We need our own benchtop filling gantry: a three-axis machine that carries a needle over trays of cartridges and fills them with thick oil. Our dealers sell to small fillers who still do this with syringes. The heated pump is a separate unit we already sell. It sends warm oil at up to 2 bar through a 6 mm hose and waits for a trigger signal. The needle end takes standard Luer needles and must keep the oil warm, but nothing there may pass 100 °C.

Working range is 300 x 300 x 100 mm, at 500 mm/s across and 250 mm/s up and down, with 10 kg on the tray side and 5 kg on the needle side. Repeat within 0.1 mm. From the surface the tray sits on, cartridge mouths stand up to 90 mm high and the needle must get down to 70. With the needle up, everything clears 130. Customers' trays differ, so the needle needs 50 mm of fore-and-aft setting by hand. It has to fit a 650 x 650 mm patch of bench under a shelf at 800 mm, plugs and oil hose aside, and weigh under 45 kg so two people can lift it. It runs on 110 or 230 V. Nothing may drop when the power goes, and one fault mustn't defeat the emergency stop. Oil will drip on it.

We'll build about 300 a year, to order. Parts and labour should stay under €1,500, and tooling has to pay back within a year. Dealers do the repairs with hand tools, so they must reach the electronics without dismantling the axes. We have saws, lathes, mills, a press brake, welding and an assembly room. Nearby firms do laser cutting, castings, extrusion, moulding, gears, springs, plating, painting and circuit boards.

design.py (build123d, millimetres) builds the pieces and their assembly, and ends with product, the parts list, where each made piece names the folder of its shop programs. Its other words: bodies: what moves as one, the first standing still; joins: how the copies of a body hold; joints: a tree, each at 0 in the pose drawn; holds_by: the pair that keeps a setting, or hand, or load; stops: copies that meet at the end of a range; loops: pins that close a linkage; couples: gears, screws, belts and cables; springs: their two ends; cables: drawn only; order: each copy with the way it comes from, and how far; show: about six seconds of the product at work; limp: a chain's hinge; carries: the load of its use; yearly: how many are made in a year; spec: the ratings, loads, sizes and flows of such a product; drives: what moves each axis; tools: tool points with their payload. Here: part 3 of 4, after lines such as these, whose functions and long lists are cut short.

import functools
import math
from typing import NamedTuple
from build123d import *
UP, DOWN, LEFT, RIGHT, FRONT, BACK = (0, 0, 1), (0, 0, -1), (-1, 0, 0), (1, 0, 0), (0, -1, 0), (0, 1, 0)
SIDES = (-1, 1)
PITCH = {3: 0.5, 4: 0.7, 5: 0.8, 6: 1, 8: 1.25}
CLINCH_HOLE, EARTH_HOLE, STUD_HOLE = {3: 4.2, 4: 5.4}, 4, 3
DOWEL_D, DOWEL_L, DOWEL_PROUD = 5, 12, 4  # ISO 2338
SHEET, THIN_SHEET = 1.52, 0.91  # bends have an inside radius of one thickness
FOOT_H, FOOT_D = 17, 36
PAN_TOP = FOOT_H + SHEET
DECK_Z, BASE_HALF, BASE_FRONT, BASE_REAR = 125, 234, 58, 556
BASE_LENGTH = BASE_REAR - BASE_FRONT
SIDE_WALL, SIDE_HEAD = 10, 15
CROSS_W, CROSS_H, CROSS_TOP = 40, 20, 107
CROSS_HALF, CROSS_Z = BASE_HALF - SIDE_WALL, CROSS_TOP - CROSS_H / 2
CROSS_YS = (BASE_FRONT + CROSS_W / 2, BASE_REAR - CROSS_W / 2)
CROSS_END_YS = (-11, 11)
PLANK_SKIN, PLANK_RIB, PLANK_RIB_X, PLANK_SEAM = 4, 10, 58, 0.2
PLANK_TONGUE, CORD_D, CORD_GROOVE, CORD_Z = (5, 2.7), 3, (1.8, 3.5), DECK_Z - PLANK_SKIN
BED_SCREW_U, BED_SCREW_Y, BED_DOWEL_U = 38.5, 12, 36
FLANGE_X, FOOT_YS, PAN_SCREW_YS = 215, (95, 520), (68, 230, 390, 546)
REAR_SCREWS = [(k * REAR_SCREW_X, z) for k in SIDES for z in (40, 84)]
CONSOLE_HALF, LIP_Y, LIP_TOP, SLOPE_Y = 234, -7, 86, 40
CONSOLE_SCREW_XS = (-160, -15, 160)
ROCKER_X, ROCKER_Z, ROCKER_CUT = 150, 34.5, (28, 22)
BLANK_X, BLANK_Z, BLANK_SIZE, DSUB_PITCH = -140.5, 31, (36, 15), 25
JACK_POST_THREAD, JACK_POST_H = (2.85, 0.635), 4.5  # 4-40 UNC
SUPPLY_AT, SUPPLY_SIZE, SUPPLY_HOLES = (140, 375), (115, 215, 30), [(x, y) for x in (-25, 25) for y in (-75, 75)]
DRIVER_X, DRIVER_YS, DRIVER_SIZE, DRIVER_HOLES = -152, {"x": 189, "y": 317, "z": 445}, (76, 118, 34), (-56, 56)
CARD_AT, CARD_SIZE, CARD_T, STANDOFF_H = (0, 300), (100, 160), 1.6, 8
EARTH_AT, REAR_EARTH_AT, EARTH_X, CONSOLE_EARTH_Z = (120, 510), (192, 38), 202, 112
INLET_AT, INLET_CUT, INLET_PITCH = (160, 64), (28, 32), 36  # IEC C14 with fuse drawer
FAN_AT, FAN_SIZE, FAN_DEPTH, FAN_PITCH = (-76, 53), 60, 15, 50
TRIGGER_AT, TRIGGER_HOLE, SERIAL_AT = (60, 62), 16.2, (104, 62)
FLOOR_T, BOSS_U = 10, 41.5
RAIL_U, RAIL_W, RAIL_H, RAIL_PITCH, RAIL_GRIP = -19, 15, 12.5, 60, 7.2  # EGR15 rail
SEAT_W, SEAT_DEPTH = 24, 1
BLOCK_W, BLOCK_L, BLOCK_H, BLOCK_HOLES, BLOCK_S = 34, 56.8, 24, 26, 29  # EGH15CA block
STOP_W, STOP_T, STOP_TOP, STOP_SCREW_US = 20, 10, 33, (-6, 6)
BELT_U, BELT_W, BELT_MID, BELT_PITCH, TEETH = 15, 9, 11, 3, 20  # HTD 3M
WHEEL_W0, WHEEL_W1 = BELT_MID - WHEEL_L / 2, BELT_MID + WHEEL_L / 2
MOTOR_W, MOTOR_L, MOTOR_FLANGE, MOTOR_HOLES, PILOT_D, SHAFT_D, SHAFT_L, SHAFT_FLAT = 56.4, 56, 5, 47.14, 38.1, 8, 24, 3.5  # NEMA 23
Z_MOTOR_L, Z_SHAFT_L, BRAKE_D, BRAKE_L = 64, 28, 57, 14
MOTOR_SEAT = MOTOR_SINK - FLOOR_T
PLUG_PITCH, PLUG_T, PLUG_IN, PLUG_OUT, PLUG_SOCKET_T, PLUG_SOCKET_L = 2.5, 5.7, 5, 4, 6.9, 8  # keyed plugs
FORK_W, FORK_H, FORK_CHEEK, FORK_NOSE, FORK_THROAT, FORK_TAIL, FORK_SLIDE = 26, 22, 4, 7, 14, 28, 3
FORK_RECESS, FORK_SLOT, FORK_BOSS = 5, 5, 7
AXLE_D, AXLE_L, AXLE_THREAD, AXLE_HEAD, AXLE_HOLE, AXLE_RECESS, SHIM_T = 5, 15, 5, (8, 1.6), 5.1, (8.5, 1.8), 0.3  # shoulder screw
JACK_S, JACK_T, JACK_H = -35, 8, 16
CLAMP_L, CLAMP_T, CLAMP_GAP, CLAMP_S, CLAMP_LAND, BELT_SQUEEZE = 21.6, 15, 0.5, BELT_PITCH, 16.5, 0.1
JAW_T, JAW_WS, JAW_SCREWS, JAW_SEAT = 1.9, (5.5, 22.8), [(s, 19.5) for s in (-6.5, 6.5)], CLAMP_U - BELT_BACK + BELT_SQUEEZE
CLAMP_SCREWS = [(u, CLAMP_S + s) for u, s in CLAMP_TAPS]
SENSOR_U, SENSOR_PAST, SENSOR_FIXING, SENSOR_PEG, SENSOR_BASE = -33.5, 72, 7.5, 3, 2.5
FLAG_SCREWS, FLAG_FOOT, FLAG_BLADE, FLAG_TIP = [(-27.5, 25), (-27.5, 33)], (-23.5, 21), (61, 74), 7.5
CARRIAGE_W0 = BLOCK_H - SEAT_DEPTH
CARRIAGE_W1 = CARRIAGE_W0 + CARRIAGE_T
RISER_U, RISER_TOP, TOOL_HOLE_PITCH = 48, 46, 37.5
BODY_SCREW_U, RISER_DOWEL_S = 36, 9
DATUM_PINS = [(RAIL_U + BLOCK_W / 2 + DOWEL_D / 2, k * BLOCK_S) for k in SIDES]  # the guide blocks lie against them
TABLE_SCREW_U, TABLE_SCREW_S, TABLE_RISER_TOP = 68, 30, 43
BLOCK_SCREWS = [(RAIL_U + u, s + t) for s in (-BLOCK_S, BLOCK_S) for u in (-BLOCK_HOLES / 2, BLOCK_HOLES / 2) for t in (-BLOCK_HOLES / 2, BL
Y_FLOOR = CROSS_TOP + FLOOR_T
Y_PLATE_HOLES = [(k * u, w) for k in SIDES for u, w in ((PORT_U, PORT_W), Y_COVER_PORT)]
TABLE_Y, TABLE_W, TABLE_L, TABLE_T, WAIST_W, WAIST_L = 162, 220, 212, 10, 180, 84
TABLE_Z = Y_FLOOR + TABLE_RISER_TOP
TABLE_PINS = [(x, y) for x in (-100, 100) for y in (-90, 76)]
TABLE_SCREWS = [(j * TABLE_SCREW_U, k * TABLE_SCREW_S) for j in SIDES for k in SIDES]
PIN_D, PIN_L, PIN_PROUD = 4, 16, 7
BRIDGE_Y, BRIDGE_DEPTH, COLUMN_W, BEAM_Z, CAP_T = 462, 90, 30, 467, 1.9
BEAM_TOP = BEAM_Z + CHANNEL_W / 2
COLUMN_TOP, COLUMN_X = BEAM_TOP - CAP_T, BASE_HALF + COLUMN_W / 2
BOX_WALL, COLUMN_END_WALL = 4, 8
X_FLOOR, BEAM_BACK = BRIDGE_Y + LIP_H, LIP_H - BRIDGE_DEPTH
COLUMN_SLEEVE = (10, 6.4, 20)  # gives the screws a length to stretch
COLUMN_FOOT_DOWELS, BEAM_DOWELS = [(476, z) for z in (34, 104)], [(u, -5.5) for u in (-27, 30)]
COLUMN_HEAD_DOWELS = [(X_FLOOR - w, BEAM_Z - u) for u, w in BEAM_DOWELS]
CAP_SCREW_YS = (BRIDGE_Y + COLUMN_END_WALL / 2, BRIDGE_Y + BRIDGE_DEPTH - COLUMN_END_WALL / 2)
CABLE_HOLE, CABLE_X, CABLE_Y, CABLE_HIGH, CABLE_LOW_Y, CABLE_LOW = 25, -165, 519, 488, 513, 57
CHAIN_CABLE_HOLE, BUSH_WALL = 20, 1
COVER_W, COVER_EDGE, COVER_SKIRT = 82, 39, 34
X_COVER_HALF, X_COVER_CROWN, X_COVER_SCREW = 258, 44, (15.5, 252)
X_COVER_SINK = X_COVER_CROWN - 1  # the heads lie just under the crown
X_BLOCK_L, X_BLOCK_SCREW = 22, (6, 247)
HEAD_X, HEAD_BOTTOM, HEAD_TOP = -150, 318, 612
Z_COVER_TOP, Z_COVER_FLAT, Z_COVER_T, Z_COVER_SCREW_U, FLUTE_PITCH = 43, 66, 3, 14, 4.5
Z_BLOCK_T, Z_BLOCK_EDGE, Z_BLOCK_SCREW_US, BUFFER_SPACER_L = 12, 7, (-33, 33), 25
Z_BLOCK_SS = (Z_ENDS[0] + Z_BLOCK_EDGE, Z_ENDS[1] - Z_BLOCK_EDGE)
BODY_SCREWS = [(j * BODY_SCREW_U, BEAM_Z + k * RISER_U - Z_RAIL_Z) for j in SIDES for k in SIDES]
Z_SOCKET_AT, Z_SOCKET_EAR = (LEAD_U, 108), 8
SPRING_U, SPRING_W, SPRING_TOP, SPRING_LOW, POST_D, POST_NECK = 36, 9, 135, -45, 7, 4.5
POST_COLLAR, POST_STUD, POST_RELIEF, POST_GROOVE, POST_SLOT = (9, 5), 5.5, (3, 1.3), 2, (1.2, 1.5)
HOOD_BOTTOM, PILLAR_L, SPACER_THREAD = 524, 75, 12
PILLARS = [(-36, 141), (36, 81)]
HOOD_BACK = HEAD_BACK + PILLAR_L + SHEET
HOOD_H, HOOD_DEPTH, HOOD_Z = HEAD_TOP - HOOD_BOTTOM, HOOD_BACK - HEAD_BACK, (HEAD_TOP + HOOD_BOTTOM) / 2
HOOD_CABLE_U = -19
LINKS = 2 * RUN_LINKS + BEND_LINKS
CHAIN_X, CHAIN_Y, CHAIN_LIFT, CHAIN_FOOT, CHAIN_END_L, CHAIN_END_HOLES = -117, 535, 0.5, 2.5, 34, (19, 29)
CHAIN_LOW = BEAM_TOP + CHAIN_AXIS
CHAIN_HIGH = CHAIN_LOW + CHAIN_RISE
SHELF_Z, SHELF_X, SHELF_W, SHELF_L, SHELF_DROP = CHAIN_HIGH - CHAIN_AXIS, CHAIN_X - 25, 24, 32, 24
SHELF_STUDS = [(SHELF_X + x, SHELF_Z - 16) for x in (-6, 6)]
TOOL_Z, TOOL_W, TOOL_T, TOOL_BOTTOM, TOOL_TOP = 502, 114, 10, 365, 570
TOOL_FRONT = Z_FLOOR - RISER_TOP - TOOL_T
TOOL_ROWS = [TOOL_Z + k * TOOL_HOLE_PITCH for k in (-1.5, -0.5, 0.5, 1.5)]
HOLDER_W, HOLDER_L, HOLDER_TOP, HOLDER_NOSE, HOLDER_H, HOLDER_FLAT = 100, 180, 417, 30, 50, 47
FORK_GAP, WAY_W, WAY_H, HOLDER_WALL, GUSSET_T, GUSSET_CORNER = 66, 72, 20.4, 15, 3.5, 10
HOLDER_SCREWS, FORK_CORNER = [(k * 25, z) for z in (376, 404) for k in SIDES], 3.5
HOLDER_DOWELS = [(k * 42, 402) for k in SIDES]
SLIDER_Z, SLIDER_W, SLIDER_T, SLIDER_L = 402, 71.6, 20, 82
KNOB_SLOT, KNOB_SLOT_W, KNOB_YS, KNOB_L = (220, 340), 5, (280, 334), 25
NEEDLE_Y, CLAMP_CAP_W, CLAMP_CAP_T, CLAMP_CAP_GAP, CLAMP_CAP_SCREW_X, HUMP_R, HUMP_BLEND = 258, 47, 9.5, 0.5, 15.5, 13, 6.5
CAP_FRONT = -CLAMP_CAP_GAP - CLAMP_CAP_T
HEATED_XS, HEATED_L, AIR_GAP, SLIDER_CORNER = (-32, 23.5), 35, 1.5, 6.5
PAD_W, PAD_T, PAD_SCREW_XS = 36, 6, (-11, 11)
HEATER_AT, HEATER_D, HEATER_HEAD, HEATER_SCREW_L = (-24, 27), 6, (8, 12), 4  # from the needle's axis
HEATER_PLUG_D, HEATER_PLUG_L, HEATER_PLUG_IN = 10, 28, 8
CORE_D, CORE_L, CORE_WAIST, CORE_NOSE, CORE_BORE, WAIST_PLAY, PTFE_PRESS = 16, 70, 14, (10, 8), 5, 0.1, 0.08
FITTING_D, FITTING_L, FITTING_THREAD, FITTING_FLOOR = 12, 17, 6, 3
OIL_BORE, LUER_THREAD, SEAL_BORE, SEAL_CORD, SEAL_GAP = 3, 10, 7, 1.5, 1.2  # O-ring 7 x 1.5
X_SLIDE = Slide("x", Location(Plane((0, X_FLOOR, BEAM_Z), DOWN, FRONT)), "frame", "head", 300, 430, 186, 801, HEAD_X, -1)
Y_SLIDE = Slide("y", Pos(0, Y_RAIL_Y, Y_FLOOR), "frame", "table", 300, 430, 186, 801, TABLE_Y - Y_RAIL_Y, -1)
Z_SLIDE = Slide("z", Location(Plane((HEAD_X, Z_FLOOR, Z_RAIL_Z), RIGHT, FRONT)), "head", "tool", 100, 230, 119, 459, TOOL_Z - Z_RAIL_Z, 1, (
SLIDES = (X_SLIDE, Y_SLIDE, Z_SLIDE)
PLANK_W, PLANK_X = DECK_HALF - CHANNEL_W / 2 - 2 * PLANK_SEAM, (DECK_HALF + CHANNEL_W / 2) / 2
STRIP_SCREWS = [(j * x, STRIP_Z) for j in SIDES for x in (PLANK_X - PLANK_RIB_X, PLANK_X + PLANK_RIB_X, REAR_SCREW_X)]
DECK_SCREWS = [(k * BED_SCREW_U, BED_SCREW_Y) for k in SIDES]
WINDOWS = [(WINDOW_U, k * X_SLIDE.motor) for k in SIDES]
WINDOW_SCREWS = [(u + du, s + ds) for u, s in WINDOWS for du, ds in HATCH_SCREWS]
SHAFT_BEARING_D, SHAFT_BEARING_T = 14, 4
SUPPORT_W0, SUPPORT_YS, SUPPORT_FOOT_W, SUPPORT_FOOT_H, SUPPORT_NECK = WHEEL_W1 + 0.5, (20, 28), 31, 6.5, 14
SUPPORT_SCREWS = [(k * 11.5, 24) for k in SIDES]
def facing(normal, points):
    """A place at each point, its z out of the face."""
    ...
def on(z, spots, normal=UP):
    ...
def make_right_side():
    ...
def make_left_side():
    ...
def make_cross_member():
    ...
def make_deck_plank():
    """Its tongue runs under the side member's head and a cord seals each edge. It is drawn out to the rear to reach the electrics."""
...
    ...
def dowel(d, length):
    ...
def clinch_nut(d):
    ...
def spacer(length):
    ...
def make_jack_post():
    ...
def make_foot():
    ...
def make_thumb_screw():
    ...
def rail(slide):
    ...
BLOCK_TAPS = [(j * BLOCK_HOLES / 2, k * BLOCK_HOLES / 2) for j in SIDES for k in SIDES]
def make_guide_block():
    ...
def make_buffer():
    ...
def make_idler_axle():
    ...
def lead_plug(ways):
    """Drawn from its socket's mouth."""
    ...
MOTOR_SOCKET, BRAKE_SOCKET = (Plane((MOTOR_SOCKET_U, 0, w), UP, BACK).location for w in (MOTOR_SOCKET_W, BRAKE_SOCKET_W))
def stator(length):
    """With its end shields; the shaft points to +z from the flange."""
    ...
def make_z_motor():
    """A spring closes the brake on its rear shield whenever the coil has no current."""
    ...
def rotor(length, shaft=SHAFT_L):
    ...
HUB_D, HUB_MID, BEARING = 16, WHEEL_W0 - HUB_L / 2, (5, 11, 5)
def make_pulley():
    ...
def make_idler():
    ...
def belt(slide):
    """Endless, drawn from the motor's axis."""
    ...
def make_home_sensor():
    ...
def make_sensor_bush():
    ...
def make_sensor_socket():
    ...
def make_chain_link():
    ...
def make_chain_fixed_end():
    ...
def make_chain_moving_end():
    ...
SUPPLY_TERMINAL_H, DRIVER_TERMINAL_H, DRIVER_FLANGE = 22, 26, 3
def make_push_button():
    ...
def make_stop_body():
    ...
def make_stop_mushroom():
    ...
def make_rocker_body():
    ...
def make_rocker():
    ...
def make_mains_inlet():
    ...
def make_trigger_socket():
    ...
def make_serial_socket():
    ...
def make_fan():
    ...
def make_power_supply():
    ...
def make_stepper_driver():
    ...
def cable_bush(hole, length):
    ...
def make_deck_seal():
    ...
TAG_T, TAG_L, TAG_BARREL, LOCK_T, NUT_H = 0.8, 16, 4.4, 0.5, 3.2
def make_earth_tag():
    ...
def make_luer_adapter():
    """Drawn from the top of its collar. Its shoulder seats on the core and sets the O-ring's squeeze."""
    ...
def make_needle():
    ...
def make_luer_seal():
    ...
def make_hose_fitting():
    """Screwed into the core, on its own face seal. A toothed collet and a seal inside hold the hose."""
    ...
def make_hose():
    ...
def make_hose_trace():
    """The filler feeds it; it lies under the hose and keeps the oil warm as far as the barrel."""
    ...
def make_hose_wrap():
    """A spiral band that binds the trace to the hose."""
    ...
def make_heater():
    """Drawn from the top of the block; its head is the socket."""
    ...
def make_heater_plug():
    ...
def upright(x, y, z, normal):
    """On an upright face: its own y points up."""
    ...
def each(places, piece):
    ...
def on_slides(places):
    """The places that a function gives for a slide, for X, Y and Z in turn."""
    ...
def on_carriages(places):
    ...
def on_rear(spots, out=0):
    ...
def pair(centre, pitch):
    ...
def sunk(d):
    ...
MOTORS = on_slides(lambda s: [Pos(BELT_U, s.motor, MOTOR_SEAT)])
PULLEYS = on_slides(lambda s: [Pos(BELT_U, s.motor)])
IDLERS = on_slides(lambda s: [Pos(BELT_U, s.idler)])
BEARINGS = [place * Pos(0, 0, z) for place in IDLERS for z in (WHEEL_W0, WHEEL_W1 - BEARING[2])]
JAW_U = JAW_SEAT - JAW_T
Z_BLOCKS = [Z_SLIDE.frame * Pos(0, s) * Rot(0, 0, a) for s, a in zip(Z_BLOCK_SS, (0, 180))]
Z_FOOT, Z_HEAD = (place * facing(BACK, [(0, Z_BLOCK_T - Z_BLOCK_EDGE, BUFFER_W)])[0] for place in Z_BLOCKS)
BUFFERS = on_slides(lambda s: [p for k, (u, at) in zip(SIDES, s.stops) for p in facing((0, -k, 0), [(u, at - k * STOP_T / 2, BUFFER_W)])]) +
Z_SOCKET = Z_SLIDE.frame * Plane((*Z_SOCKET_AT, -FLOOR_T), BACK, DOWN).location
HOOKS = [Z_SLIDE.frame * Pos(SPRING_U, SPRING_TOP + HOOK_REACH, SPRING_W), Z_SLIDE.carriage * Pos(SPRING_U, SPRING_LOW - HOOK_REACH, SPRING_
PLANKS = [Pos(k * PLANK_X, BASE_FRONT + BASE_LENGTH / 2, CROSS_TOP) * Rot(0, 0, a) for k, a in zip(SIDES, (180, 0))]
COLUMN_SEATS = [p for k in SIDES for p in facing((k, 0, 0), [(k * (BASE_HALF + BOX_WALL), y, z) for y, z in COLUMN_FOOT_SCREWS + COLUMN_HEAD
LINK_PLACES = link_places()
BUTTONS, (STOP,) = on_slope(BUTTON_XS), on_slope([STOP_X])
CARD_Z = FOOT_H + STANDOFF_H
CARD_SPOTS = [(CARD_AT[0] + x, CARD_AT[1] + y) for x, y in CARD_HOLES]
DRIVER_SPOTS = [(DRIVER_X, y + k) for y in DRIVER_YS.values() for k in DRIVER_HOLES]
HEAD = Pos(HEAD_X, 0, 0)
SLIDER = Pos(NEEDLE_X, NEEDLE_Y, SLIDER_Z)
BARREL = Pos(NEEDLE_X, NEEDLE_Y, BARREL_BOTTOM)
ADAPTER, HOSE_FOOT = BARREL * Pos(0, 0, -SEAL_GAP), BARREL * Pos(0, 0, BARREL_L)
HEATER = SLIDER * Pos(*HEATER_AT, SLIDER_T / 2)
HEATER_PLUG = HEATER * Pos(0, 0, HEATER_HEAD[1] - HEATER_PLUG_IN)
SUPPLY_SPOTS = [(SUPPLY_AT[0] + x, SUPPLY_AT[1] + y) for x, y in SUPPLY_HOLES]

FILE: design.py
# Dowels, by the piece that they are pressed into: z out of its face. Faces that are bolted together are masked, and bear metal on metal.
DOWELS = {
    **{f"Cross member-{n}": [*(p for k in SIDES for p in facing((k, 0, 0), [(k * CROSS_HALF, y, CROSS_Z)])), Pos(BED_DOWEL_U, y, CROSS_TOP)] for n, y in enumerate(CROSS_YS, 1)},
    **{f"{side} side-1": facing((k, 0, 0), [(k * BASE_HALF, y, z) for y, z in COLUMN_FOOT_DOWELS]) for side, k in zip(("Left", "Right"), SIDES)},
    "Beam-1": [p for k in SIDES for p in facing((k, 0, 0), [(k * BASE_HALF, y, z) for y, z in COLUMN_HEAD_DOWELS])],
    **{
        name: [slide.carriage * p for p in on(CARRIAGE_W0, DATUM_PINS, DOWN) + on(top, [(k * u, RISER_DOWEL_S) for k in SIDES])]
        for name, slide, u, top in (("Carriage-1", X_SLIDE, RISER_U, RISER_TOP), ("Table carriage-1", Y_SLIDE, TABLE_SCREW_U, TABLE_RISER_TOP), ("Carriage-2", Z_SLIDE, RISER_U, RISER_TOP))
    },
    "Holder-1": facing(BACK, [(HEAD_X + x, TOOL_FRONT, z) for x, z in HOLDER_DOWELS]),
}

# Earth points, bare of paint: z out of the metal, x along the tag. The incoming wire has the first nut on the pan to itself.
PAN_EARTH = Pos(*EARTH_AT, PAN_TOP)
REAR_EARTH = Plane((REAR_EARTH_AT[0], BASE_REAR, REAR_EARTH_AT[1]), UP, FRONT).location
CONSOLE_EARTH = Plane((EARTH_X, BASE_FRONT - SHEET, CONSOLE_EARTH_Z), DOWN, FRONT).location
FRAME_EARTH = Plane((EARTH_X, CROSS_YS[0], CROSS_TOP - CROSS_H), BACK, DOWN).location
SUPPLY_TAG = PAN_EARTH * Pos(0, 0, TAG_T + LOCK_T + NUT_H) * Rot(0, 0, -40)
FRAME_TAG = SUPPLY_TAG * Pos(0, 0, TAG_T) * Rot(0, 0, -100)
TAGS = [PAN_EARTH, FRAME_TAG, REAR_EARTH, CONSOLE_EARTH, FRAME_EARTH]

if __name__ == "__main__":
    long_belt, long_rail = belt(X_SLIDE), rail(X_SLIDE)
    assembly = Compound(children=[
        Location() * make_left_side(),  # Left side-1
        Location() * make_right_side(),  # Right side-1
        *each([Pos(0, y, CROSS_Z) for y in CROSS_YS], make_cross_member()),  # Cross member
        *each([p for j in SIDES for p in facing((j, 0, 0), [(j * (BASE_HALF - sunk(5)), y + k, CROSS_Z) for y in CROSS_YS for k in CROSS_END_YS])], screw("Side screw")),  # Side screw
        *each([p * Pos(0, 0, DOWEL_PROUD - DOWEL_L) for places in DOWELS.values() for p in places], dowel(DOWEL_D, DOWEL_L)),  # Dowel
        *each(PLANKS, make_deck_plank()),  # Deck plank
        *each([p * Pos(k * (PLANK_W + PLANK_SEAM - CORD_GROOVE[0]) / 2, 0, CORD_Z - CROSS_TOP) for p in PLANKS for k in SIDES], make_deck_seal()),  # Deck seal
        upright(0, BASE_REAR + SHEET, 0, FRONT) * make_deck_strip(),  # Deck strip-1
        *each(on(CROSS_TOP - CROSS_H, [(x, y + k) for x, k in DECK_SCREWS for y in CROSS_YS], DOWN), screw("Deck screw")),  # Deck screw
        Location() * make_console(),  # Console-1
        *each([Plane.YZ.offset(x).location for x in (-CONSOLE_HALF, CONSOLE_HALF - SHEET)], make_console_cheek()),  # Console cheek
        *each(facing(FRONT, [(x, BASE_FRONT - SHEET, CROSS_Z) for x in CONSOLE_SCREW_XS]) + on(FOOT_H, DRIVER_SPOTS, DOWN), clinch_nut(4)),  # Clinch nut
        *each(facing(BACK, [(x, BASE_FRONT + CROSS_W, CROSS_Z) for x in CONSOLE_SCREW_XS]), screw("Console screw")),  # Console screw
        *each(BUTTONS, make_push_button()),  # Push button
        *each([p * Pos(0, 0, -SHEET - 3) for p in BUTTONS], nut(22, 19, 3)),  # Button nut
        STOP * make_stop_body(),  # Stop switch-1
        STOP * make_stop_mushroom(),  # Stop mushroom-1
        *each([p * Pos(0, 0, -SHEET - 3) for p in (STOP, *on_rear([TRIGGER_AT]))], nut(19, 16, 3)),  # Panel nut
        Location() * make_pan(),  # Pan-1
        *each(on(FOOT_H, [(k * FLANGE_X, y) for k in SIDES for y in PAN_SCREW_YS], DOWN), screw("Pan screw")),  # Pan screw
        *each([Pos(k * FLANGE_X, y) for k in SIDES for y in FOOT_YS], make_foot()),  # Foot
        upright(ROCKER_X, 0, ROCKER_Z, FRONT) * make_rocker_body(),  # Mains switch-1
        upright(ROCKER_X, 0, ROCKER_Z, FRONT) * make_rocker(),  # Rocker-1
        upright(BLANK_X, 0, BLANK_Z, FRONT) * make_socket_blank(),  # Socket blank-1
        *each([upright(x, -THIN_SHEET, z, FRONT) for x, z in pair((BLANK_X, BLANK_Z), DSUB_PITCH)], screw("Blank screw")),  # Blank screw
        Pos(*SUPPLY_AT, PAN_TOP) * make_power_supply(),  # Power supply-1
        *each(on(FOOT_H - LOCK_T, SUPPLY_SPOTS, DOWN), screw("Supply screw")),  # Supply screw
        *each([Pos(DRIVER_X, y, PAN_TOP) for y in DRIVER_YS.values()], make_stepper_driver()),  # Stepper driver
        *each(on(PAN_TOP + DRIVER_FLANGE, DRIVER_SPOTS), screw("Driver screw")),  # Driver screw
        *each(on(FOOT_H, CARD_SPOTS), ring(CLINCH_HOLE[3], 3, 0, STANDOFF_H)),  # Standoff
        Pos(*CARD_AT, CARD_Z) * make_motion_card(),  # Motion card-1
        *each(on(CARD_Z + CARD_T, CARD_SPOTS), screw("Card screw")),  # Card screw
        *each([p * Pos(0, 0, -SHEET) for p in (PAN_EARTH, REAR_EARTH, CONSOLE_EARTH)], dowel(4, 12)),  # Earth stud
        *each([*TAGS, SUPPLY_TAG], make_earth_tag()),  # Earth tag
        *each([p * Pos(0, 0, TAG_T) for p in TAGS] + on(FOOT_H, SUPPLY_SPOTS, DOWN), ring(8, 4.3, 0, LOCK_T)),  # Toothed washer
        *each([p * Pos(0, 0, TAG_T + LOCK_T) for p in TAGS[:-1]], nut(7, 4, NUT_H)),  # Earth nut
        FRAME_EARTH * Pos(0, 0, TAG_T + LOCK_T) * screw("Earth screw"),  # Earth screw-1
        upright(0, BASE_REAR + SHEET, 0, FRONT) * make_rear_panel(),  # Rear panel-1
        *each(on_rear(REAR_SCREWS + STRIP_SCREWS), screw("Rear screw")),  # Rear screw
        *each(on_rear([INLET_AT]), make_mains_inlet()),  # Mains inlet
        *each(on_rear(pair(INLET_AT, INLET_PITCH), 3), screw("Inlet screw")),  # Inlet screw
        *each([upright(x, SHEET, z, BACK) for x, z in pair((BLANK_X, BLANK_Z), DSUB_PITCH)] + [upright(x, BASE_REAR, z, FRONT) for x, z in pair(INLET_AT, INLET_PITCH)], nut(5.5, 3, 2.4)),  # Socket nut
        *each(on_rear([TRIGGER_AT]), make_trigger_socket()),  # Trigger socket
        *each(on_rear([SERIAL_AT]), make_serial_socket()),  # Serial socket
        *each(on_rear(pair(SERIAL_AT, DSUB_PITCH)), make_jack_post()),  # Serial screw
        *each(on_rear([FAN_AT]), make_fan()),  # Fan
        *each(on_rear([p for k in SIDES for p in pair((FAN_AT[0], FAN_AT[1] + k * FAN_PITCH / 2), FAN_PITCH)]), screw("Fan screw")),  # Fan screw
        Pos(-COLUMN_X, 0, 0) * make_left_column(),  # Left column-1
        Pos(COLUMN_X, 0, 0) * make_right_column(),  # Right column-1
        *each(COLUMN_SEATS, ring(*COLUMN_SLEEVE[:2], 0, COLUMN_SLEEVE[2])),  # Column sleeve
        *each([p * Pos(0, 0, COLUMN_SLEEVE[2]) for p in COLUMN_SEATS], screw("Column screw")),  # Column screw
        *each([upright(k * CROSS_HALF, CABLE_LOW_Y, CABLE_LOW, (-k, 0, 0)) for k in SIDES], cable_bush(CABLE_HOLE, SIDE_WALL + BOX_WALL)),  # Base bush
        *each([upright(k * BASE_HALF, CABLE_Y, CABLE_HIGH, (-k, 0, 0)) for k in SIDES], cable_bush(CABLE_HOLE, BOX_WALL)),  # Column bush
        *each([Pos(CABLE_X, CHAIN_Y, BEAM_TOP), upright(HEAD_X + HOOD_CABLE_U, HOOD_BACK, CHAIN_HIGH, BACK)], cable_bush(CHAIN_CABLE_HOLE, BOX_WALL)),  # Chain bush
        *each([Pos(k * COLUMN_X, BRIDGE_Y + BRIDGE_DEPTH / 2, COLUMN_TOP) for k in SIDES], make_column_cap()),  # Column cap
        *each(on(COLUMN_TOP + CAP_T, [(k * COLUMN_X, y) for k in SIDES for y in CAP_SCREW_YS]), sunk_screw(3, 8)),  # Cap screw
        X_SLIDE.frame * make_beam(),  # Beam-1
        Y_SLIDE.frame * make_y_bed(),  # Y bed-1
        Z_SLIDE.frame * make_z_body(),  # Z body-1
        *each([X_SLIDE.frame * Pos(u, s, BEAM_BACK - SHEET) for u, s in WINDOWS], make_beam_hatch()),  # Beam hatch
        *each([X_SLIDE.frame * p for p in on(BEAM_BACK - SHEET, WINDOW_SCREWS, DOWN)], screw("Hatch screw")),  # Hatch screw
        *each([s.frame * Pos(RAIL_U, 0, -SEAT_DEPTH) for s in (X_SLIDE, Y_SLIDE)], long_rail),  # Long rail
        Z_SLIDE.frame * Pos(RAIL_U, 0, -SEAT_DEPTH) * rail(Z_SLIDE),  # Short rail-1
        *each(on_slides(lambda s: on(RAIL_GRIP - SEAT_DEPTH, [(RAIL_U, k) for k in s.rail_holes])), screw("Rail screw")),  # Rail screw

        *each(on_carriages([Pos(RAIL_U, k * BLOCK_S, -SEAT_DEPTH) * Rot(0, 0, a) for k, a in zip(SIDES, (180, 0))]), make_guide_block()),  # Guide block
        *each(on_slides(lambda s: on(-SEAT_DEPTH, s.stops)), make_stop_block()),  # Stop block
        *each(on_slides(lambda s: on(STOP_TOP, s.stop_holes)), screw("Stop screw")),  # Stop screw
        *each(BUFFERS, make_buffer()),  # Buffer
        Z_HEAD * spacer(BUFFER_SPACER_L),  # Buffer spacer-1
        *each(MOTORS[:2], stator(MOTOR_L)),  # Motor
        *each(MOTORS[:2], rotor(MOTOR_L)),  # Motor rotor
        MOTORS[2] * make_z_motor(),  # Z motor-1
        MOTORS[2] * rotor(Z_MOTOR_L, Z_SHAFT_L),  # Z motor rotor-1
        PULLEYS[2] * make_shaft_support(),  # Shaft support-1
        PULLEYS[2] * Pos(0, 0, SUPPORT_W0) * ring(SHAFT_BEARING_D, SHAFT_D + 0.06, 0, SHAFT_BEARING_T),  # Shaft bearing-1
        *each([PULLEYS[2] * p for p in on(SUPPORT_FOOT_H, SUPPORT_SCREWS)], screw("Support screw")),  # Support screw
        *each([p * MOTOR_SOCKET for p in MOTORS], lead_plug(4)),  # Motor plug
        MOTORS[2] * BRAKE_SOCKET * lead_plug(2),  # Brake plug-1
        *each(on_slides(lambda s: on(MOTOR_SEAT - MOTOR_FLANGE, s.motor_holes, DOWN)), screw("Motor screw")),  # Motor screw
        *each(PULLEYS, make_pulley()),  # Pulley
        *each([p * q for p in PULLEYS for q in facing(RIGHT, [(SHAFT_FLAT + 4, 0, HUB_MID)]) + facing(BACK, [(0, SHAFT_D / 2 + 4, HUB_MID)])], screw("Pulley screw")),  # Pulley screw
        *each(IDLERS, make_idler_fork()),  # Idler fork
        *each([p * Pos(0, 0, AXLE_RECESS[1]) for p in IDLERS], make_idler_axle()),  # Idler axle
        *each([p * Rot(0, 0, 180 / TEETH) for p in IDLERS], make_idler()),  # Idler
        *each(BEARINGS, ring(6.9, BEARING[0], 0, BEARING[2])),  # Bearing inner ring
        *each(BEARINGS, ring(BEARING[1], 7.3, 0, BEARING[2])),  # Bearing outer ring
        *each(IDLERS, ring(FORK_BOSS, 4.1, WHEEL_W1, WHEEL_W1 + SHIM_T)),  # Shim
        *each([p * Pos(0, 0, WHEEL_W1 + SHIM_T) for p in IDLERS], nut(7, 4, NUT_H)),  # Axle nut
        *each(IDLERS, ring(7, AXLE_D + 0.1, WHEEL_W0 + BEARING[2], WHEEL_W1 - BEARING[2])),  # Bearing spacer
        *each([p * Pos(0, JACK_S) for p in IDLERS], make_jack_block()),  # Jack block
        *each(on_slides(lambda s: on(FORK_H - FORK_RECESS, s.fork_holes) + on(JACK_H, s.jack_holes)), screw("Fork screw")),  # Fork screw
        *each([p * q for p in IDLERS for q in facing(FRONT, [(0, JACK_S - JACK_T / 2, BELT_MID)])], screw("Jack screw")),  # Jack screw
        *each(PULLEYS[:2], long_belt),  # Long belt
        PULLEYS[2] * belt(Z_SLIDE),  # Short belt-1
        *each(on_carriages([Pos(0, CLAMP_S)]), make_belt_clamp()),  # Belt clamp
        *each(on_carriages([Pos(JAW_U, CLAMP_S) * Plane.YZ.location]), make_belt_jaw()),  # Belt jaw
        *each(on_carriages(facing(LEFT, [(JAW_U, CLAMP_S + s, w) for s, w in JAW_SCREWS])), screw("Jaw screw")),  # Jaw screw
        *each([X_SLIDE.carriage, Z_SLIDE.carriage], make_carriage()),  # Carriage
        Y_SLIDE.carriage * make_table_carriage(),  # Table carriage-1
        *each(on_carriages(on(CARRIAGE_W1 - sunk(4), BLOCK_SCREWS)), screw("Block screw")),  # Block screw
        *each(on_carriages(on(CARRIAGE_W1 - sunk(4), CLAMP_SCREWS)), screw("Clamp screw")),  # Clamp screw
        *each(on_slides(lambda s: [Pos(SENSOR_U, s.sensor) * Rot(0, 0, 90 - 90 * s.home)]), make_home_sensor()),  # Home sensor
        *each([*on_slides(lambda s: on(SENSOR_BASE, [s.sensor_screw])), Z_SOCKET * Pos(0, Z_SOCKET_EAR, 2)], screw("Sensor screw")),  # Sensor screw
        *each(on_slides(lambda s: [Pos(*s.sensor_lead)]), make_sensor_bush()),  # Sensor bush
        Z_SOCKET * make_sensor_socket(),  # Sensor socket-1
        Z_SOCKET * Pos(0, 0, PLUG_SOCKET_L) * lead_plug(3),  # Sensor plug-1
        *each([X_SLIDE.carriage, Y_SLIDE.carriage], make_flag()),  # Flag
        Z_SLIDE.carriage * make_z_flag(),  # Z flag-1
        *each(on_slides(lambda s: on(CARRIAGE_W1 + THIN_SHEET, [(u, s.at + s.home * k) for u, k in FLAG_SCREWS])), screw("Flag screw")),  # Flag screw
        Y_SLIDE.frame * make_y_cover(),  # Y cover-1
        *each([upright(0, BASE_FRONT, Y_FLOOR, FRONT), upright(0, BASE_REAR, Y_FLOOR, BACK)], make_y_end_plate()),  # Y end plate
        *each([upright(x, y, Y_FLOOR + w, way) for y, way in ((BASE_FRONT - SHEET, FRONT), (BASE_REAR + SHEET, BACK)) for x, w in Y_PLATE_HOLES], screw("Y plate screw")),  # Y plate screw
        Pos(0, TABLE_Y, TABLE_Z) * make_table(),  # Table-1
        *each(on(TABLE_Z + TABLE_T + PIN_PROUD - PIN_L, [(x, TABLE_Y + y) for x, y in TABLE_PINS]), dowel(PIN_D, PIN_L)),  # Table pin
        *each(on(TABLE_Z + TABLE_T - sunk(5), [(x, TABLE_Y + y) for x, y in TABLE_SCREWS]), screw("Riser screw")),  # Riser screw
        *each([Z_SLIDE.frame * p for p in on(-sunk(5), BODY_SCREWS)], screw("Riser screw")),  # Riser screw
        *each(facing(FRONT, [(HEAD_X + k * RISER_U, TOOL_FRONT + sunk(5), z) for k in SIDES for z in TOOL_ROWS[1:3]]), screw("Riser screw")),  # Riser screw
        *each([X_SLIDE.frame * Rot(0, 0, a) for a in (180, 0)], make_x_end_block()),  # X end block
        *each(Z_BLOCKS, make_z_end_block()),  # Z end block
        *each([X_SLIDE.frame * p for p in on(COVER_EDGE - sunk(4), [(j * X_BLOCK_SCREW[0], k * X_BLOCK_SCREW[1]) for k in SIDES for j in SIDES])], screw("End block screw")),  # End block screw
        *each([Z_SLIDE.frame * p for p in on(-FLOOR_T, [(u, s) for s in Z_BLOCK_SS for u in Z_BLOCK_SCREW_US], DOWN)], screw("End block screw")),  # End block screw
        X_SLIDE.frame * make_x_cover(),  # X cover-1
        Z_SLIDE.frame * make_z_cover(),  # Z cover-1
        *each([X_SLIDE.frame * p for p in on(X_COVER_SINK, [(j * X_COVER_SCREW[0], k * X_COVER_SCREW[1]) for j in SIDES for k in SIDES])], sunk_screw(4, 12)),  # Cover screw
        *each([Z_SLIDE.frame * p for p in on(Z_COVER_TOP, [(k * Z_COVER_SCREW_U, s) for k in SIDES for s in Z_BLOCK_SS])], sunk_screw(4, 12)),  # Cover screw
        *each([Z_SLIDE.frame * Pos(SPRING_U, SPRING_TOP), Z_SLIDE.carriage * Pos(SPRING_U, SPRING_LOW, CARRIAGE_W0) * Rot(180, 0, 0)], make_spring_post()),  # Spring post
        HOOKS[0] * Rot(90, 0, 0) * make_z_spring(),  # Z spring-1
        *each([Z_SLIDE.frame * p for p in on(-FLOOR_T, PILLARS, DOWN)], spacer(PILLAR_L)),  # Pillar
        upright(HEAD_X, HOOD_BACK, HOOD_Z, FRONT) * make_motor_hood(),  # Motor hood-1
        *each([Z_SLIDE.frame * p for p in on(-FLOOR_T - HOOD_DEPTH, PILLARS, DOWN)], screw("Hood screw")),  # Hood screw
        Pos(SHELF_X, HOOD_BACK, SHELF_Z) * make_chain_bracket(),  # Chain bracket-1
        Pos(CHAIN_X, CHAIN_Y, CHAIN_LOW) * make_chain_fixed_end(),  # Chain fixed end-1
        *each(LINK_PLACES, make_chain_link()),  # Chain link
        Pos(CHAIN_X, CHAIN_Y, CHAIN_HIGH) * Rot(0, 180, 0) * make_chain_moving_end(),  # Chain moving end-1
        *each([p for z in (BEAM_TOP, SHELF_Z) for p in on(z + CHAIN_FOOT, [(CHAIN_X - x, CHAIN_Y) for x in CHAIN_END_HOLES])], screw("Chain screw")),  # Chain screw
        *each(facing(BACK, [(x, HOOD_BACK - SHEET, z) for x, z in SHELF_STUDS]), dowel(3, 8)),  # Bracket stud
        *each(facing(BACK, [(x, HOOD_BACK + SHEET, z) for x, z in SHELF_STUDS]), nut(5.5, 3, 2.4)),  # Bracket nut
        *each(on(SHELF_Z - SHEET, [(CHAIN_X - x, CHAIN_Y) for x in CHAIN_END_HOLES], DOWN), clinch_nut(3)),  # Chain nut
        upright(HEAD_X, TOOL_FRONT + TOOL_T, 0, FRONT) * make_tool_plate(),  # Tool plate-1
        HEAD * make_holder(),  # Holder-1
        *each(facing(FRONT, [(HEAD_X + x, TOOL_FRONT - HOLDER_WALL, z) for x, z in HOLDER_SCREWS]), screw("Holder screw")),  # Holder screw
        SLIDER * make_slider(),  # Slider-1
        SLIDER * Pos(0, HEATED_L + PAD_T / 2) * make_heat_pad(),  # Heat pad-1
        SLIDER * make_heater_block(),  # Heater block-1
        *each([SLIDER * p for p in facing(BACK, [(x, SLIDER_L - sunk(4), 0) for x in PAD_SCREW_XS])], screw("Pad screw")),  # Pad screw
        SLIDER * make_clamp_cap(),  # Clamp cap-1
        *each([SLIDER * p for p in facing(FRONT, [(-CLAMP_CAP_SCREW_X, CAP_FRONT + sunk(4), 0)])], screw("Barrel screw")),  # Barrel screw
        *each([SLIDER * p for p in facing(FRONT, [(CLAMP_CAP_SCREW_X, CAP_FRONT, 0)])] + facing(RIGHT, [(HEAD_X + HOLDER_W / 2, y, SLIDER_Z) for y in KNOB_YS]), make_thumb_screw()),  # Thumb screw
        HEATER * make_heater(),  # Heater-1
        HEATER_PLUG * make_heater_plug(),  # Heater plug-1
        *each([HEATER * p for p in facing(LEFT, [(-HEATER_D / 2 - HEATER_SCREW_L, 0, -SLIDER_T / 2)])], screw("Heater screw")),  # Heater screw
        BARREL * make_barrel_core(),  # Barrel core-1
        BARREL * make_barrel(),  # Barrel-1
        BARREL * make_barrel_tip(),  # Barrel tip-1
        ADAPTER * Pos(0, 0, SEAL_GAP / 2) * make_luer_seal(),  # Luer seal-1
        ADAPTER * make_luer_adapter(),  # Luer adapter-1
        ADAPTER * make_needle(),  # Needle-1
        BARREL * Pos(0, 0, CORE_L) * make_hose_fitting(),  # Hose fitting-1
        HOSE_FOOT * make_hose(),  # Hose-1
        HOSE_FOOT * make_hose_trace(),  # Hose trace-1
        HOSE_FOOT * make_hose_wrap(),  # Hose wrap-1
    ])

# The product


def copies(name, first, last=None):
    return [f"{name}-{k}" for k in range(first, (last or first) + 1)]


def share(name, slide, count=1):
    """A slide's copies of a piece that every slide has."""
    k = SLIDES.index(slide)
    return copies(name, k * count + 1, (k + 1) * count)


def point(place, *at):
    return [round(v, 3) for v in (place * Pos(*at)).position] if at else [round(v, 3) for v in place.position]


def way(place, direction):
    return [round(v, 4) for v in (place * Pos(*direction)).position - place.position]


def made(material, finish, **more):
    return {"material": material, "finish": finish, **more}


def bought(name, finish, grams, **more):
    return {"bought": name, "finish": finish, "grams": grams, **more}


def thread(male, d, start, end, pitch=None):
    return {"male": male, "d": d, "pitch": pitch or PITCH[d], "from": list(start), "to": list(end)}


def jack_thread(male, start, end):
    return thread(male, JACK_POST_THREAD[0], start, end, JACK_POST_THREAD[1])


def bought_spacer(length, grams):
    threads = [thread(True, 4, (0, 0, 0), (0, 0, -8)), thread(False, 4, (0, 0, length), (0, 0, length - SPACER_THREAD))]
    return bought(f"hexagon spacer, male and female, {length} long", "brass", grams, material="brass", threads=threads)


PROFILE, PLATE, STEEL, STAINLESS = "aluminium 6063-T6", "aluminium 6061-T6", "steel DC01", "stainless steel 304"
WHITE, SILVER, GREY, BLACK = "#dcdad2 paint", "#d4d4d0 paint", "#9c9f9c paint", "black plastic"
MADE = {
    "Left side": made(PROFILE, "#b9bbb8 paint"), "Right side": made(PROFILE, "#b9bbb8 paint"), "Cross member": made(PLATE, "aluminium"),
    "Deck plank": made(PROFILE, GREY), "Pan": made(STEEL, WHITE), "Console": made(STEEL, WHITE), "Console cheek": made(STEEL, WHITE),
    "Socket blank": made(STAINLESS, "stainless steel"), "Rear panel": made(STEEL, WHITE), "Motion card": made("FR4", "green plastic"),
    "Left column": made(PROFILE, SILVER), "Right column": made(PROFILE, SILVER), "Column cap": made("aluminium 5052-H32", SILVER),
    "Beam": made(PROFILE, SILVER), "Beam hatch": made(STEEL, WHITE), "Y bed": made(PROFILE, "aluminium"), "Z body": made(PROFILE, SILVER),
    "Carriage": made(PLATE, "aluminium"), "Table carriage": made(PLATE, "aluminium"), "Belt clamp": made(PLATE, "aluminium"),
    "Belt jaw": made("mild steel S235", "zinc steel"), "Idler fork": made(PLATE, "aluminium"), "Jack block": made(PLATE, "aluminium"), "Stop block": made(PLATE, "aluminium"),
    "Flag": made(STAINLESS, "stainless steel"), "Z flag": made(STAINLESS, "stainless steel"),
    "Y cover": made(PROFILE, GREY), "Y end plate": made(STAINLESS, "stainless steel"), "Table": made(PLATE, "aluminium"),
    "X cover": made(PROFILE, WHITE), "X end block": made(PLATE, SILVER), "Z cover": made(PROFILE, WHITE), "Z end block": made(PLATE, "black paint"),
    "Spring post": made("free-cutting steel 11SMnPb30", "zinc steel", threads=[thread(True, 4, (0, 0, -POST_RELIEF[1]), (0, 0, -POST_STUD))]),
    "Shaft support": made(PLATE, "aluminium"), "Z spring": made("spring steel", "steel"), "Motor hood": made(STEEL, WHITE), "Chain bracket": made(STEEL, WHITE),
    "Tool plate": made(PLATE, WHITE), "Holder": made(PLATE, "#92948f paint"), "Slider": made(PLATE, "#92948f paint"), "Clamp cap": made(PLATE, "#92948f paint"),
    "Barrel": made("PTFE", "#cfcdba plastic"), "Barrel tip": made("PTFE", "#cfcdba plastic"), "Barrel core": made("stainless steel 316", "stainless steel"),
    "Heater block": made(PLATE, "#92948f paint"), "Heat pad": made("phenolic laminate", "#6b4423 plastic"), "Deck strip": made(STEEL, WHITE),
}
GUIDE, MOTOR, CHAIN = "linear guide EGH15CA", "stepper motor NEMA 23, 56 long, 3 A, 1.2 N m", "drag chain 18 x 25, pitch 20"
Z_MOTOR = "stepper motor NEMA 23, 64 long, 3 A, 1.5 N m, shaft 28 long, with power-off brake 1.3 N m, 24 V 7 W"
STOP_SWITCH, MAINS_SWITCH = "emergency stop switch 16 mm, twist release, 2 NC, 3 A", "lit rocker switch KCD4, two-pole, 16 A 250 V"
BOUGHT = {
    **{name: {"bought": size, "finish": "zinc steel"} for name, size in FASTENERS.items()},
    "Cover screw": bought("countersunk cross-recess screw ISO 7046, 4 x 12", "stainless steel", 1.3, material=STAINLESS, threads=[thread(True, 4, (0, 0, -2), (0, 0, -12))]),
    "Cap screw": bought("countersunk cross-recess screw ISO 7046, 3 x 8", "stainless steel", 0.5, material=STAINLESS, threads=[thread(True, 3, (0, 0, -1.5), (0, 0, -8))]),
    "Thumb screw": bought("knurled thumb screw with plastic head, 4 x 25", BLACK, 5, material="steel", threads=[thread(True, 4, (0, 0, 0), (0, 0, -KNOB_L))]),
    "Clinch nut": {"bought": "CLINCH M4"}, "Chain nut": {"bought": "CLINCH M3"}, "Socket nut": {"bought": "ISO4032 M3"},
    "Bracket stud": {"bought": "STUD M3x8"}, "Bracket nut": {"bought": "ISO4032 M3"}, "Axle nut": {"bought": "ISO4032 M4"}, "Dowel": {"bought": f"ISO2338 {DOWEL_D}x{DOWEL_L}"},
    "Column sleeve": bought("spacer sleeve 6.4 x 10 x 20", "zinc steel", 7, material="steel"),
    "Serial screw": bought("jack post 4-40 UNC for D-sub", "nickel", 0.8, material="brass",
                           threads=[jack_thread(True, (0, 0, 0), (0, 0, -5)), jack_thread(False, (0, 0, JACK_POST_H), (0, 0, 0.7))]),
    "Deck seal": bought("closed-cell NBR foam cord 3", "black rubber", 2, material="foam"),
    "Standoff": {"bought": f"STANDOFF M3x{STANDOFF_H}"}, "Earth stud": {"bought": "STUD M4x12"}, "Earth nut": {"bought": "ISO4032 M4"},
    "Idler axle": bought("low-head shoulder screw 5 x 15", "steel", 3.4, material="steel", threads=[thread(True, 4, (0, 0, AXLE_L), (0, 0, AXLE_L + AXLE_THREAD))]),
    "Table pin": {"bought": f"ISO2338 {PIN_D}x{PIN_L}"},
    "Bearing inner ring": {"bought": "BEARING 685"}, "Bearing outer ring": {"bought": "BEARING 685"},
    "Shaft bearing": bought("shielded ball bearing 8 x 14 x 4", "steel", 2, material="steel"),
    "Shim": bought("shim washer 4 x 7 x 0.3", "steel", 0.04, material="steel"), "Bearing spacer": bought("spacer ring 5 x 7 x 3", "steel", 0.4, material="steel"),
    "Pillar": bought_spacer(PILLAR_L, 25), "Buffer spacer": bought_spacer(BUFFER_SPACER_L, 8),
    "Foot": bought("rubber foot 36 x 17 with steel stud", "black rubber", 32, threads=[thread(True, 8, (0, 0, FOOT_H), (0, 0, FOOT_H + 12))]),
    "Long rail": bought(GUIDE, "steel", 538, material="steel"), "Short rail": bought(GUIDE, "steel", 288, material="steel"),
    "Guide block": bought(GUIDE, "steel", 150, material="steel", threads=[thread(False, 4, (*at, BLOCK_H), (*at, BLOCK_H - 6)) for at in BLOCK_TAPS]),
    "Buffer": bought("urethane buffer 12 x 20, 90 Shore A, with steel stud", "#d98f2b plastic", 5, threads=[thread(True, 4, (0, 0, 0), (0, 0, -STOP_T))]),
    "Motor": bought(MOTOR, "black paint", 530, material="steel"), "Motor rotor": bought(MOTOR, "steel", 220, material="steel"),
    "Z motor": bought(Z_MOTOR, "black paint", 810, material="steel"), "Z motor rotor": bought(Z_MOTOR, "steel", 270, material="steel"),
    **{f"{name} plug": bought(f"keyed plug, {ways} ways, pitch 2.5, 3 A", "white plastic", 1, material="PA6") for name, ways in (("Motor", 4), ("Sensor", 3), ("Brake", 2))},
    "Sensor socket": bought("keyed socket with fixing ear, 3 ways, pitch 2.5", "white plastic", 1, material="PA6"),
    "Pulley": bought("timing pulley HTD 3M, 20 teeth, bore 8", "aluminium", 12, material="aluminium",
                     threads=[thread(False, 4, Vector(w) * HUB_D / 2 + (0, 0, HUB_MID), Vector(w) * SHAFT_FLAT + (0, 0, HUB_MID)) for w in (RIGHT, BACK)]),
    "Idler": bought("idler pulley HTD 3M, 20 teeth, bore 11", "aluminium", 7, material="aluminium"),
    "Long belt": bought("timing belt HTD 801-3M-9 with steel cords", "black rubber", 18, material="rubber"), "Short belt": bought("timing belt HTD 459-3M-9 with steel cords", "black rubber", 10, material="rubber"),
    "Home sensor": bought("slotted optical sensor 24 V NPN", BLACK, 4),
    "Chain link": bought(CHAIN, "#1c1e1c plastic", 5, material="PA6"), "Chain fixed end": bought(CHAIN, "#1c1e1c plastic", 7, material="PA6"), "Chain moving end": bought(CHAIN, "#1c1e1c plastic", 7, material="PA6"),
    "Push button": bought("steel push button 19 mm with light ring, 24 V", "stainless steel", 22, material=STAINLESS, threads=[thread(True, 19, (0, 0, 0), (0, 0, -20), 1)]),
    "Button nut": bought("panel nut 19 x 1", "nickel", 3, material="brass", threads=[thread(False, 19, (0, 0, 0), (0, 0, 3), 1)]),
    "Panel nut": bought("panel nut 16 x 1", "nickel", 2, material="brass", threads=[thread(False, 16, (0, 0, 0), (0, 0, 3), 1)]),
    "Stop switch": bought(STOP_SWITCH, "stainless steel", 25, threads=[thread(True, 16, (0, 0, 0), (0, 0, -18), 1)]), "Stop mushroom": bought(STOP_SWITCH, "#a8141e plastic", 8),
    "Mains switch": bought(MAINS_SWITCH, BLACK, 12, material="PA6"), "Rocker": bought(MAINS_SWITCH, "#9c1612 plastic", 3, material="PC"),
    "Mains inlet": bought("mains inlet IEC C14 with 4 A time-lag fuse, 250 V", BLACK, 20),
    "Trigger socket": bought("circular socket GX16, 2 pins", "nickel", 12, material="brass", threads=[thread(True, 16, (0, 0, 0), (0, 0, -9), 1)]),
    "Serial socket": bought("socket D-sub 9 with threaded flange", "nickel", 8, threads=[jack_thread(False, (x, 0, -SHEET), (x, 0, -SHEET - 4)) for x, _ in pair((0, 0), DSUB_PITCH)]),
    "Fan": bought("fan 60 x 15, 24 V 2 W", BLACK, 40, material="PBT-GF30"),
    "Power supply": bought("enclosed power supply LRS-350-24, 110 or 230 V to 24 V 14.6 A", "aluminium", 760, threads=[thread(False, 4, (*at, 0), (*at, 6)) for at in SUPPLY_HOLES]),  # its maker allows screws 3 deep
    "Stepper driver": bought("stepper driver DM542, 24 V, 4.2 A peak", "black paint", 280),
    "Earth tag": bought("crimp ring terminal, 4 mm", "tin", 1, material="copper"),
    "Toothed washer": bought("toothed lock washer DIN 6797, 4.3", "zinc steel", 0.1, material="steel"),
    **{name: bought(f"split sleeve grommet {size}", "black rubber", 2, material="rubber EPDM") for name, size in (("Base bush", "25 x 14"), ("Column bush", "25 x 4"), ("Chain bush", "20 x 4"), ("Sensor bush", "14 x 6.6 x 10"))},
    "Heater": bought("self-limiting PTC cartridge heater 6 x 20, 24 V 20 W, 90 C, with thermistor and socket", "blackened steel", 7, material=STAINLESS,
                     threads=[thread(True, HEATER_HEAD[0], (0, 0, HEATER_HEAD[1] - HEATER_PLUG_IN), (0, 0, HEATER_HEAD[1]), 1)]),
    "Heater plug": bought("keyed round plug 8 x 1, 4 pins, 4 A, for 150 C", BLACK, 8, threads=[thread(False, HEATER_HEAD[0], (0, 0, 0), (0, 0, HEATER_PLUG_IN), 1)]),
    "Luer adapter": bought("male Luer lock adapter with 6 mm stud", "nickel", 6, material="stainless steel 316", threads=[thread(True, 6, (0, 0, SEAL_GAP), (0, 0, SEAL_GAP + LUER_THREAD))]),
    "Luer seal": {"bought": f"ORING {SEAL_BORE}x{SEAL_CORD}", "finish": "#a83a22 plastic", "material": "rubber FKM"},
    "Needle": bought("blunt needle, 16 gauge, Luer hub", "stainless steel", 2, material=STAINLESS),
    "Hose fitting": bought("straight push-in fitting for 6 mm hose, with 6 mm stud and FKM seals", "stainless steel", 9, material="stainless steel 316",
                           threads=[thread(True, 6, (0, 0, 0), (0, 0, -FITTING_THREAD))]),
    "Hose": bought("PTFE oil hose 6 x 4", "#b4b6b0 plastic", 22, material="PTFE"),
    "Hose trace": bought("self-limiting silicone trace cord 4.5, 24 V 15 W, 65 C", "#6e2430 plastic", 16, material="silicone"),
    "Hose wrap": bought("spiral wrap 9", "clear", 8, material="LDPE", flexible=True),
}

RAILS = {X_SLIDE.name: "Long rail-1", Y_SLIDE.name: "Long rail-2", Z_SLIDE.name: "Short rail-1"}
CHANNELS = dict(zip(RAILS, ("Beam-1", "Y bed-1", "Z body-1")))
BELTS = dict(zip(RAILS, ("Long belt-1", "Long belt-2", "Short belt-1")))
CARRIAGES = dict(zip(RAILS, ("Carriage-1", "Table carriage-1", "Carriage-2")))
MOTOR_PARTS = dict(zip(RAILS, (["Motor-1", "Motor rotor-1"], ["Motor-2", "Motor rotor-2"], ["Z motor-1", "Z motor rotor-1"])))
DOWEL_HOSTS = [host for host, places in DOWELS.items() for _ in places]
FLAGS = dict(zip(RAILS, ("Flag-1", "Flag-2", "Z flag-1")))
SETTING = [KNOB_SLOT[0] + 2 - KNOB_YS[0], KNOB_SLOT[1] - 2 - KNOB_YS[1]]  # a thumb screw meets each end of the slot
LINK_NAMES = [f"link {k + 1}" for k in range(LINKS)]


def rail_screws(slide):
    before = sum(len(s.rail_holes) for s in SLIDES[: SLIDES.index(slide)])
    return copies("Rail screw", before + 1, before + len(slide.rail_holes))


def stop_parts(slide):
    """Its stop blocks and their screws."""
    before = sum(len(s.stops) for s in SLIDES[: SLIDES.index(slide)])
    last = before + len(slide.stops)
    return copies("Stop block", before + 1, last), copies("Stop screw", 2 * before + 1, 2 * last)


def dowels(host):
    return [f"Dowel-{k}" for k, name in enumerate(DOWEL_HOSTS, 1) if name == host]


def shares(slide, **counts):
    return [copy for name, count in counts.items() for copy in share(name.replace("_", " "), slide, count)]


def carried(slide):
    return [CARRIAGES[slide.name], *dowels(CARRIAGES[slide.name]), FLAGS[slide.name], *shares(slide, Guide_block=2, Block_screw=8, Belt_clamp=1, Belt_jaw=1, Jaw_screw=2, Clamp_screw=2, Flag_screw=2)]


BODIES = {
    "frame": ["Left side-1"],
    "table": [*carried(Y_SLIDE), "Table-1", *copies("Table pin", 1, 4), *copies("Riser screw", 1, 4)],
    "head": [
        *carried(X_SLIDE), "Z body-1", *copies("Riser screw", 5, 8), RAILS["z"], BELTS["z"], *rail_screws(Z_SLIDE), "Z motor-1", "Brake plug-1", "Buffer spacer-1",
        *shares(Z_SLIDE, Buffer=2, Motor_plug=1, Motor_screw=4, Idler_fork=1, Idler_axle=1, Bearing_inner_ring=2, Bearing_spacer=1, Shim=1, Axle_nut=1, Jack_block=1, Fork_screw=4, Jack_screw=1),
        "Shaft support-1", "Shaft bearing-1", *copies("Support screw", 1, 2),
        "Home sensor-3", "Sensor bush-3", "Sensor socket-1", "Sensor plug-1", *copies("Sensor screw", 3, 4),
        *copies("Z end block", 1, 2), *copies("End block screw", 5, 8), "Z cover-1", *copies("Cover screw", 5, 8), "Spring post-1", "Z spring-1",
        *copies("Pillar", 1, 2), "Motor hood-1", *copies("Hood screw", 1, 2), "Chain bush-2", "Chain bracket-1", *copies("Bracket stud", 1, 2), *copies("Bracket nut", 1, 2),
        "Chain moving end-1", *copies("Chain screw", 3, 4), *copies("Chain nut", 1, 2),
    ],
    "tool": [
        *carried(Z_SLIDE), "Spring post-2", "Tool plate-1", *copies("Riser screw", 9, 12), "Holder-1", *dowels("Holder-1"), *copies("Holder screw", 1, 4),
    ],
    "slider": [
        "Slider-1", "Heat pad-1", "Heater block-1", *copies("Pad screw", 1, 2), "Clamp cap-1", "Barrel screw-1", *copies("Thumb screw", 1, 3), "Heater-1", "Heater plug-1", "Heater screw-1",
        "Barrel core-1", "Barrel-1", "Barrel tip-1", "Luer seal-1", "Luer adapter-1", "Needle-1",
        "Hose fitting-1", "Hose-1", "Hose trace-1", "Hose wrap-1",  # the hose bends on its way to the filler
    ],
    **{f"{s.name} rotor": [MOTOR_PARTS[s.name][1], *shares(s, Pulley=1, Pulley_screw=2)] for s in SLIDES},
    **{f"{s.name} idler": shares(s, Idler=1, Bearing_outer_ring=2) for s in SLIDES},
    **{name: [f"Chain link-{k + 1}"] for k, name in enumerate(LINK_NAMES)},
}


def slide_joints(slide):
    k, out = SLIDES.index(slide), way(slide.frame, UP)
    return [
        {"name": slide.name, "type": "slide", "on": slide.fixed, "moves": slide.moving, "at": point(slide.carriage, RAIL_U, 0, RAIL_H / 2),
         "axis": way(slide.frame, BACK), "range": [j * slide.travel / 2 - slide.at for j in SIDES]},
        {"name": f"{slide.name} motor", "type": "hinge", "on": slide.fixed, "moves": f"{slide.name} rotor", "at": point(MOTORS[k], 0, 0, -5), "axis": out},
        {"name": f"{slide.name} idler", "type": "hinge", "on": slide.fixed, "moves": f"{slide.name} idler", "at": point(IDLERS[k], 0, 0, BELT_MID), "axis": out},
    ]


def slide_couples(slide):
    """One turn of the pulley is 20 teeth of 3 mm. The motor drives the slide through the clamped belt; it is listed as following it."""
    (pulley,), (idler,), (clamp,) = share("Pulley", slide), share("Idler", slide), share("Belt clamp", slide)
    return [
        {"follows": f"{slide.name} motor", "drive": slide.name, "ratio": -360 / (TEETH * BELT_PITCH), "between": [pulley, clamp], "belt": BELTS[slide.name]},
        {"follows": f"{slide.name} idler", "drive": f"{slide.name} motor", "between": [idler, pulley], "belt": BELTS[slide.name]},
    ]


def slide_joins(slide):
    bush, idler, plug = shares(slide, Sensor_bush=1, Idler=1, Motor_plug=1)
    return [[bush, CHANNELS[slide.name], "press"], [plug, MOTOR_PARTS[slide.name][0], "press"], *([ring, idler, "press"] for ring in share("Bearing outer ring", slide, 2))]


# Order of assembly


def put(names, direction=None, travel=30):
    step = {"put": [names] if isinstance(names, str) else list(names)}
    return {**step, "from": list(direction), "travel": travel} if direction else step


def aside(name, steps, direction, travel):
    return [{"group": name, "steps": steps}, put("@" + name, direction, travel)]


def dowelled(host):
    """A piece, and the dowels that are pressed into it."""
    return [put(host), *(put(name, way(place, UP), DOWEL_L) for name, place in zip(dowels(host), DOWELS[host]))]

def slide_steps(slide):
    def to(direction):
        return way(slide.frame, direction)

    def one(name):
        return share(name, slide)[0]

    inner, outer = share("Bearing inner ring", slide, 2), share("Bearing outer ring", slide, 2)
    blocks, set_screws = share("Guide block", slide, 2), share("Pulley screw", slide, 2)
    motor = [put(MOTOR_PARTS[slide.name]), put(one("Pulley"), to(UP)), put(set_screws[0], to(RIGHT)), put(set_screws[1], to(BACK))]
    wheel = [put(one("Idler")), put([inner[0], outer[0]], to(DOWN)), put(one("Bearing spacer"), to(UP)), put([inner[1], outer[1]], to(UP))]
    fork = [put(one("Idler fork")), put(one("Idler axle"), to(DOWN)), *aside(f"{slide.name} wheel", wheel, to(UP), 30), put(one("Shim"), to(UP)), put(one("Axle nut"), to(UP))]
    clamp = [put(one("Belt clamp")), put(one("Belt jaw"), to(LEFT)), put(share("Jaw screw", slide, 2), to(LEFT))]
    stops, stop_screws = stop_parts(slide)
    ends = [step for stop, k, buffer in zip(stops, SIDES, share("Buffer", slide, 2)) for step in aside(stop.lower(), [put(stop), put(buffer, to((0, -k, 0)))], to(UP), 40)]
    plate = dowelled(CARRIAGES[slide.name]) + [put("Spring post-2", to(DOWN))] * (slide is Z_SLIDE)
    support = aside("shaft support", [put("Shaft support-1"), put("Shaft bearing-1", to(UP))], to(UP), 30) + [put(copies("Support screw", 1, 2), to(UP))]
    return [
        put(RAILS[slide.name], to(UP), 40), put(rail_screws(slide), to(UP)), put(one("Sensor bush"), to(UP)),
        put(blocks[1], to(FRONT), slide.rail), put(blocks[0], to(FRONT), slide.rail), *ends, *[put(stop_screws, to(UP), 50)] * bool(stops),
        put(one("Home sensor"), to(UP)), put(one("Sensor screw"), to(UP)),
        *aside(f"{slide.name} motor", motor, to(DOWN), 95), put(share("Motor screw", slide, 4), to(DOWN), 90), put(one("Motor plug"), to(BACK), 8),
        *aside(f"{slide.name} fork", fork, to(UP), 30),
        {"put": [BELTS[slide.name]], "in_place": "wound"},  # laid over both wheels while the fork is still loose
        *support * (slide is Z_SLIDE),
        put(one("Jack block"), to(UP)), put(share("Fork screw", slide, 4), to(UP)), put(one("Jack screw"), to(FRONT)),
        *aside(f"{slide.name} clamp", clamp, to(UP), 30),
        *aside(f"{slide.name} carriage", plate, to(UP), 30), put(share("Block screw", slide, 8) + share("Clamp screw", slide, 2), to(UP)),
        put(FLAGS[slide.name], to(UP)), put(share("Flag screw", slide, 2), to(UP)),
    ]


def column_steps(first, last, direction):
    return [put(copies(name, first, last), direction, 50) for name in ("Column sleeve", "Column screw")]


def plank_steps(k, direction):
    inner, outer = copies("Deck seal", 2 * k - 1, 2 * k)
    steps = [put(f"Deck plank-{k}"), put(inner, -Vector(direction), 5), put(outer, direction, 12)]
    return aside(f"plank {k}", steps, BACK, BASE_LENGTH + 10)


def earth_steps(k, direction, fastener):
    return [put(name, direction, 12) for name in (f"Earth tag-{k}", f"Toothed washer-{k}", fastener)]


SLOPE_OUT, SLOPE_IN = way(STOP, UP), way(STOP, DOWN)
CONSOLE_STEPS = [
    put("Console-1"), put("Console cheek-1", LEFT), put("Console cheek-2", RIGHT), put(copies("Clinch nut", 1, 3), FRONT, 5),
    put("Earth stud-3", BACK), *earth_steps(4, FRONT, "Earth nut-4"),
    put(copies("Push button", 1, 3), SLOPE_OUT, 45), put(["Stop switch-1", "Stop mushroom-1"], SLOPE_OUT, 50), put([*copies("Button nut", 1, 3), "Panel nut-1"], SLOPE_IN, 42),
]
PAN_STEPS = [
    put("Pan-1"), put([*copies("Clinch nut", 4, 9), *copies("Standoff", 1, 4), "Earth stud-1"], DOWN),
    *earth_steps(1, UP, "Earth nut-1"), put("Earth tag-6", UP), *earth_steps(2, UP, "Earth nut-2"),
    put(["Power supply-1", *copies("Stepper driver", 1, 3), "Motion card-1"], UP, 60), put(copies("Toothed washer", 6, 9), DOWN), put(copies("Supply screw", 1, 4), DOWN),
    put(copies("Driver screw", 1, 6) + copies("Card screw", 1, 4), UP),
    put(["Mains switch-1", "Rocker-1"], FRONT, 40), put("Socket blank-1", FRONT), put(copies("Blank screw", 1, 2), FRONT), put(copies("Socket nut", 1, 2), BACK),
]
REAR_STEPS = [
    put("Rear panel-1"), put("Earth stud-2", BACK), *earth_steps(3, FRONT, "Earth nut-3"),
    put(["Mains inlet-1", "Trigger socket-1"], BACK, 40), put(["Fan-1", "Serial socket-1"], FRONT), put("Panel nut-2", FRONT),
    put(copies("Inlet screw", 1, 2) + copies("Serial screw", 1, 2) + copies("Fan screw", 1, 4), BACK), put(copies("Socket nut", 3, 4), FRONT, 40),
]
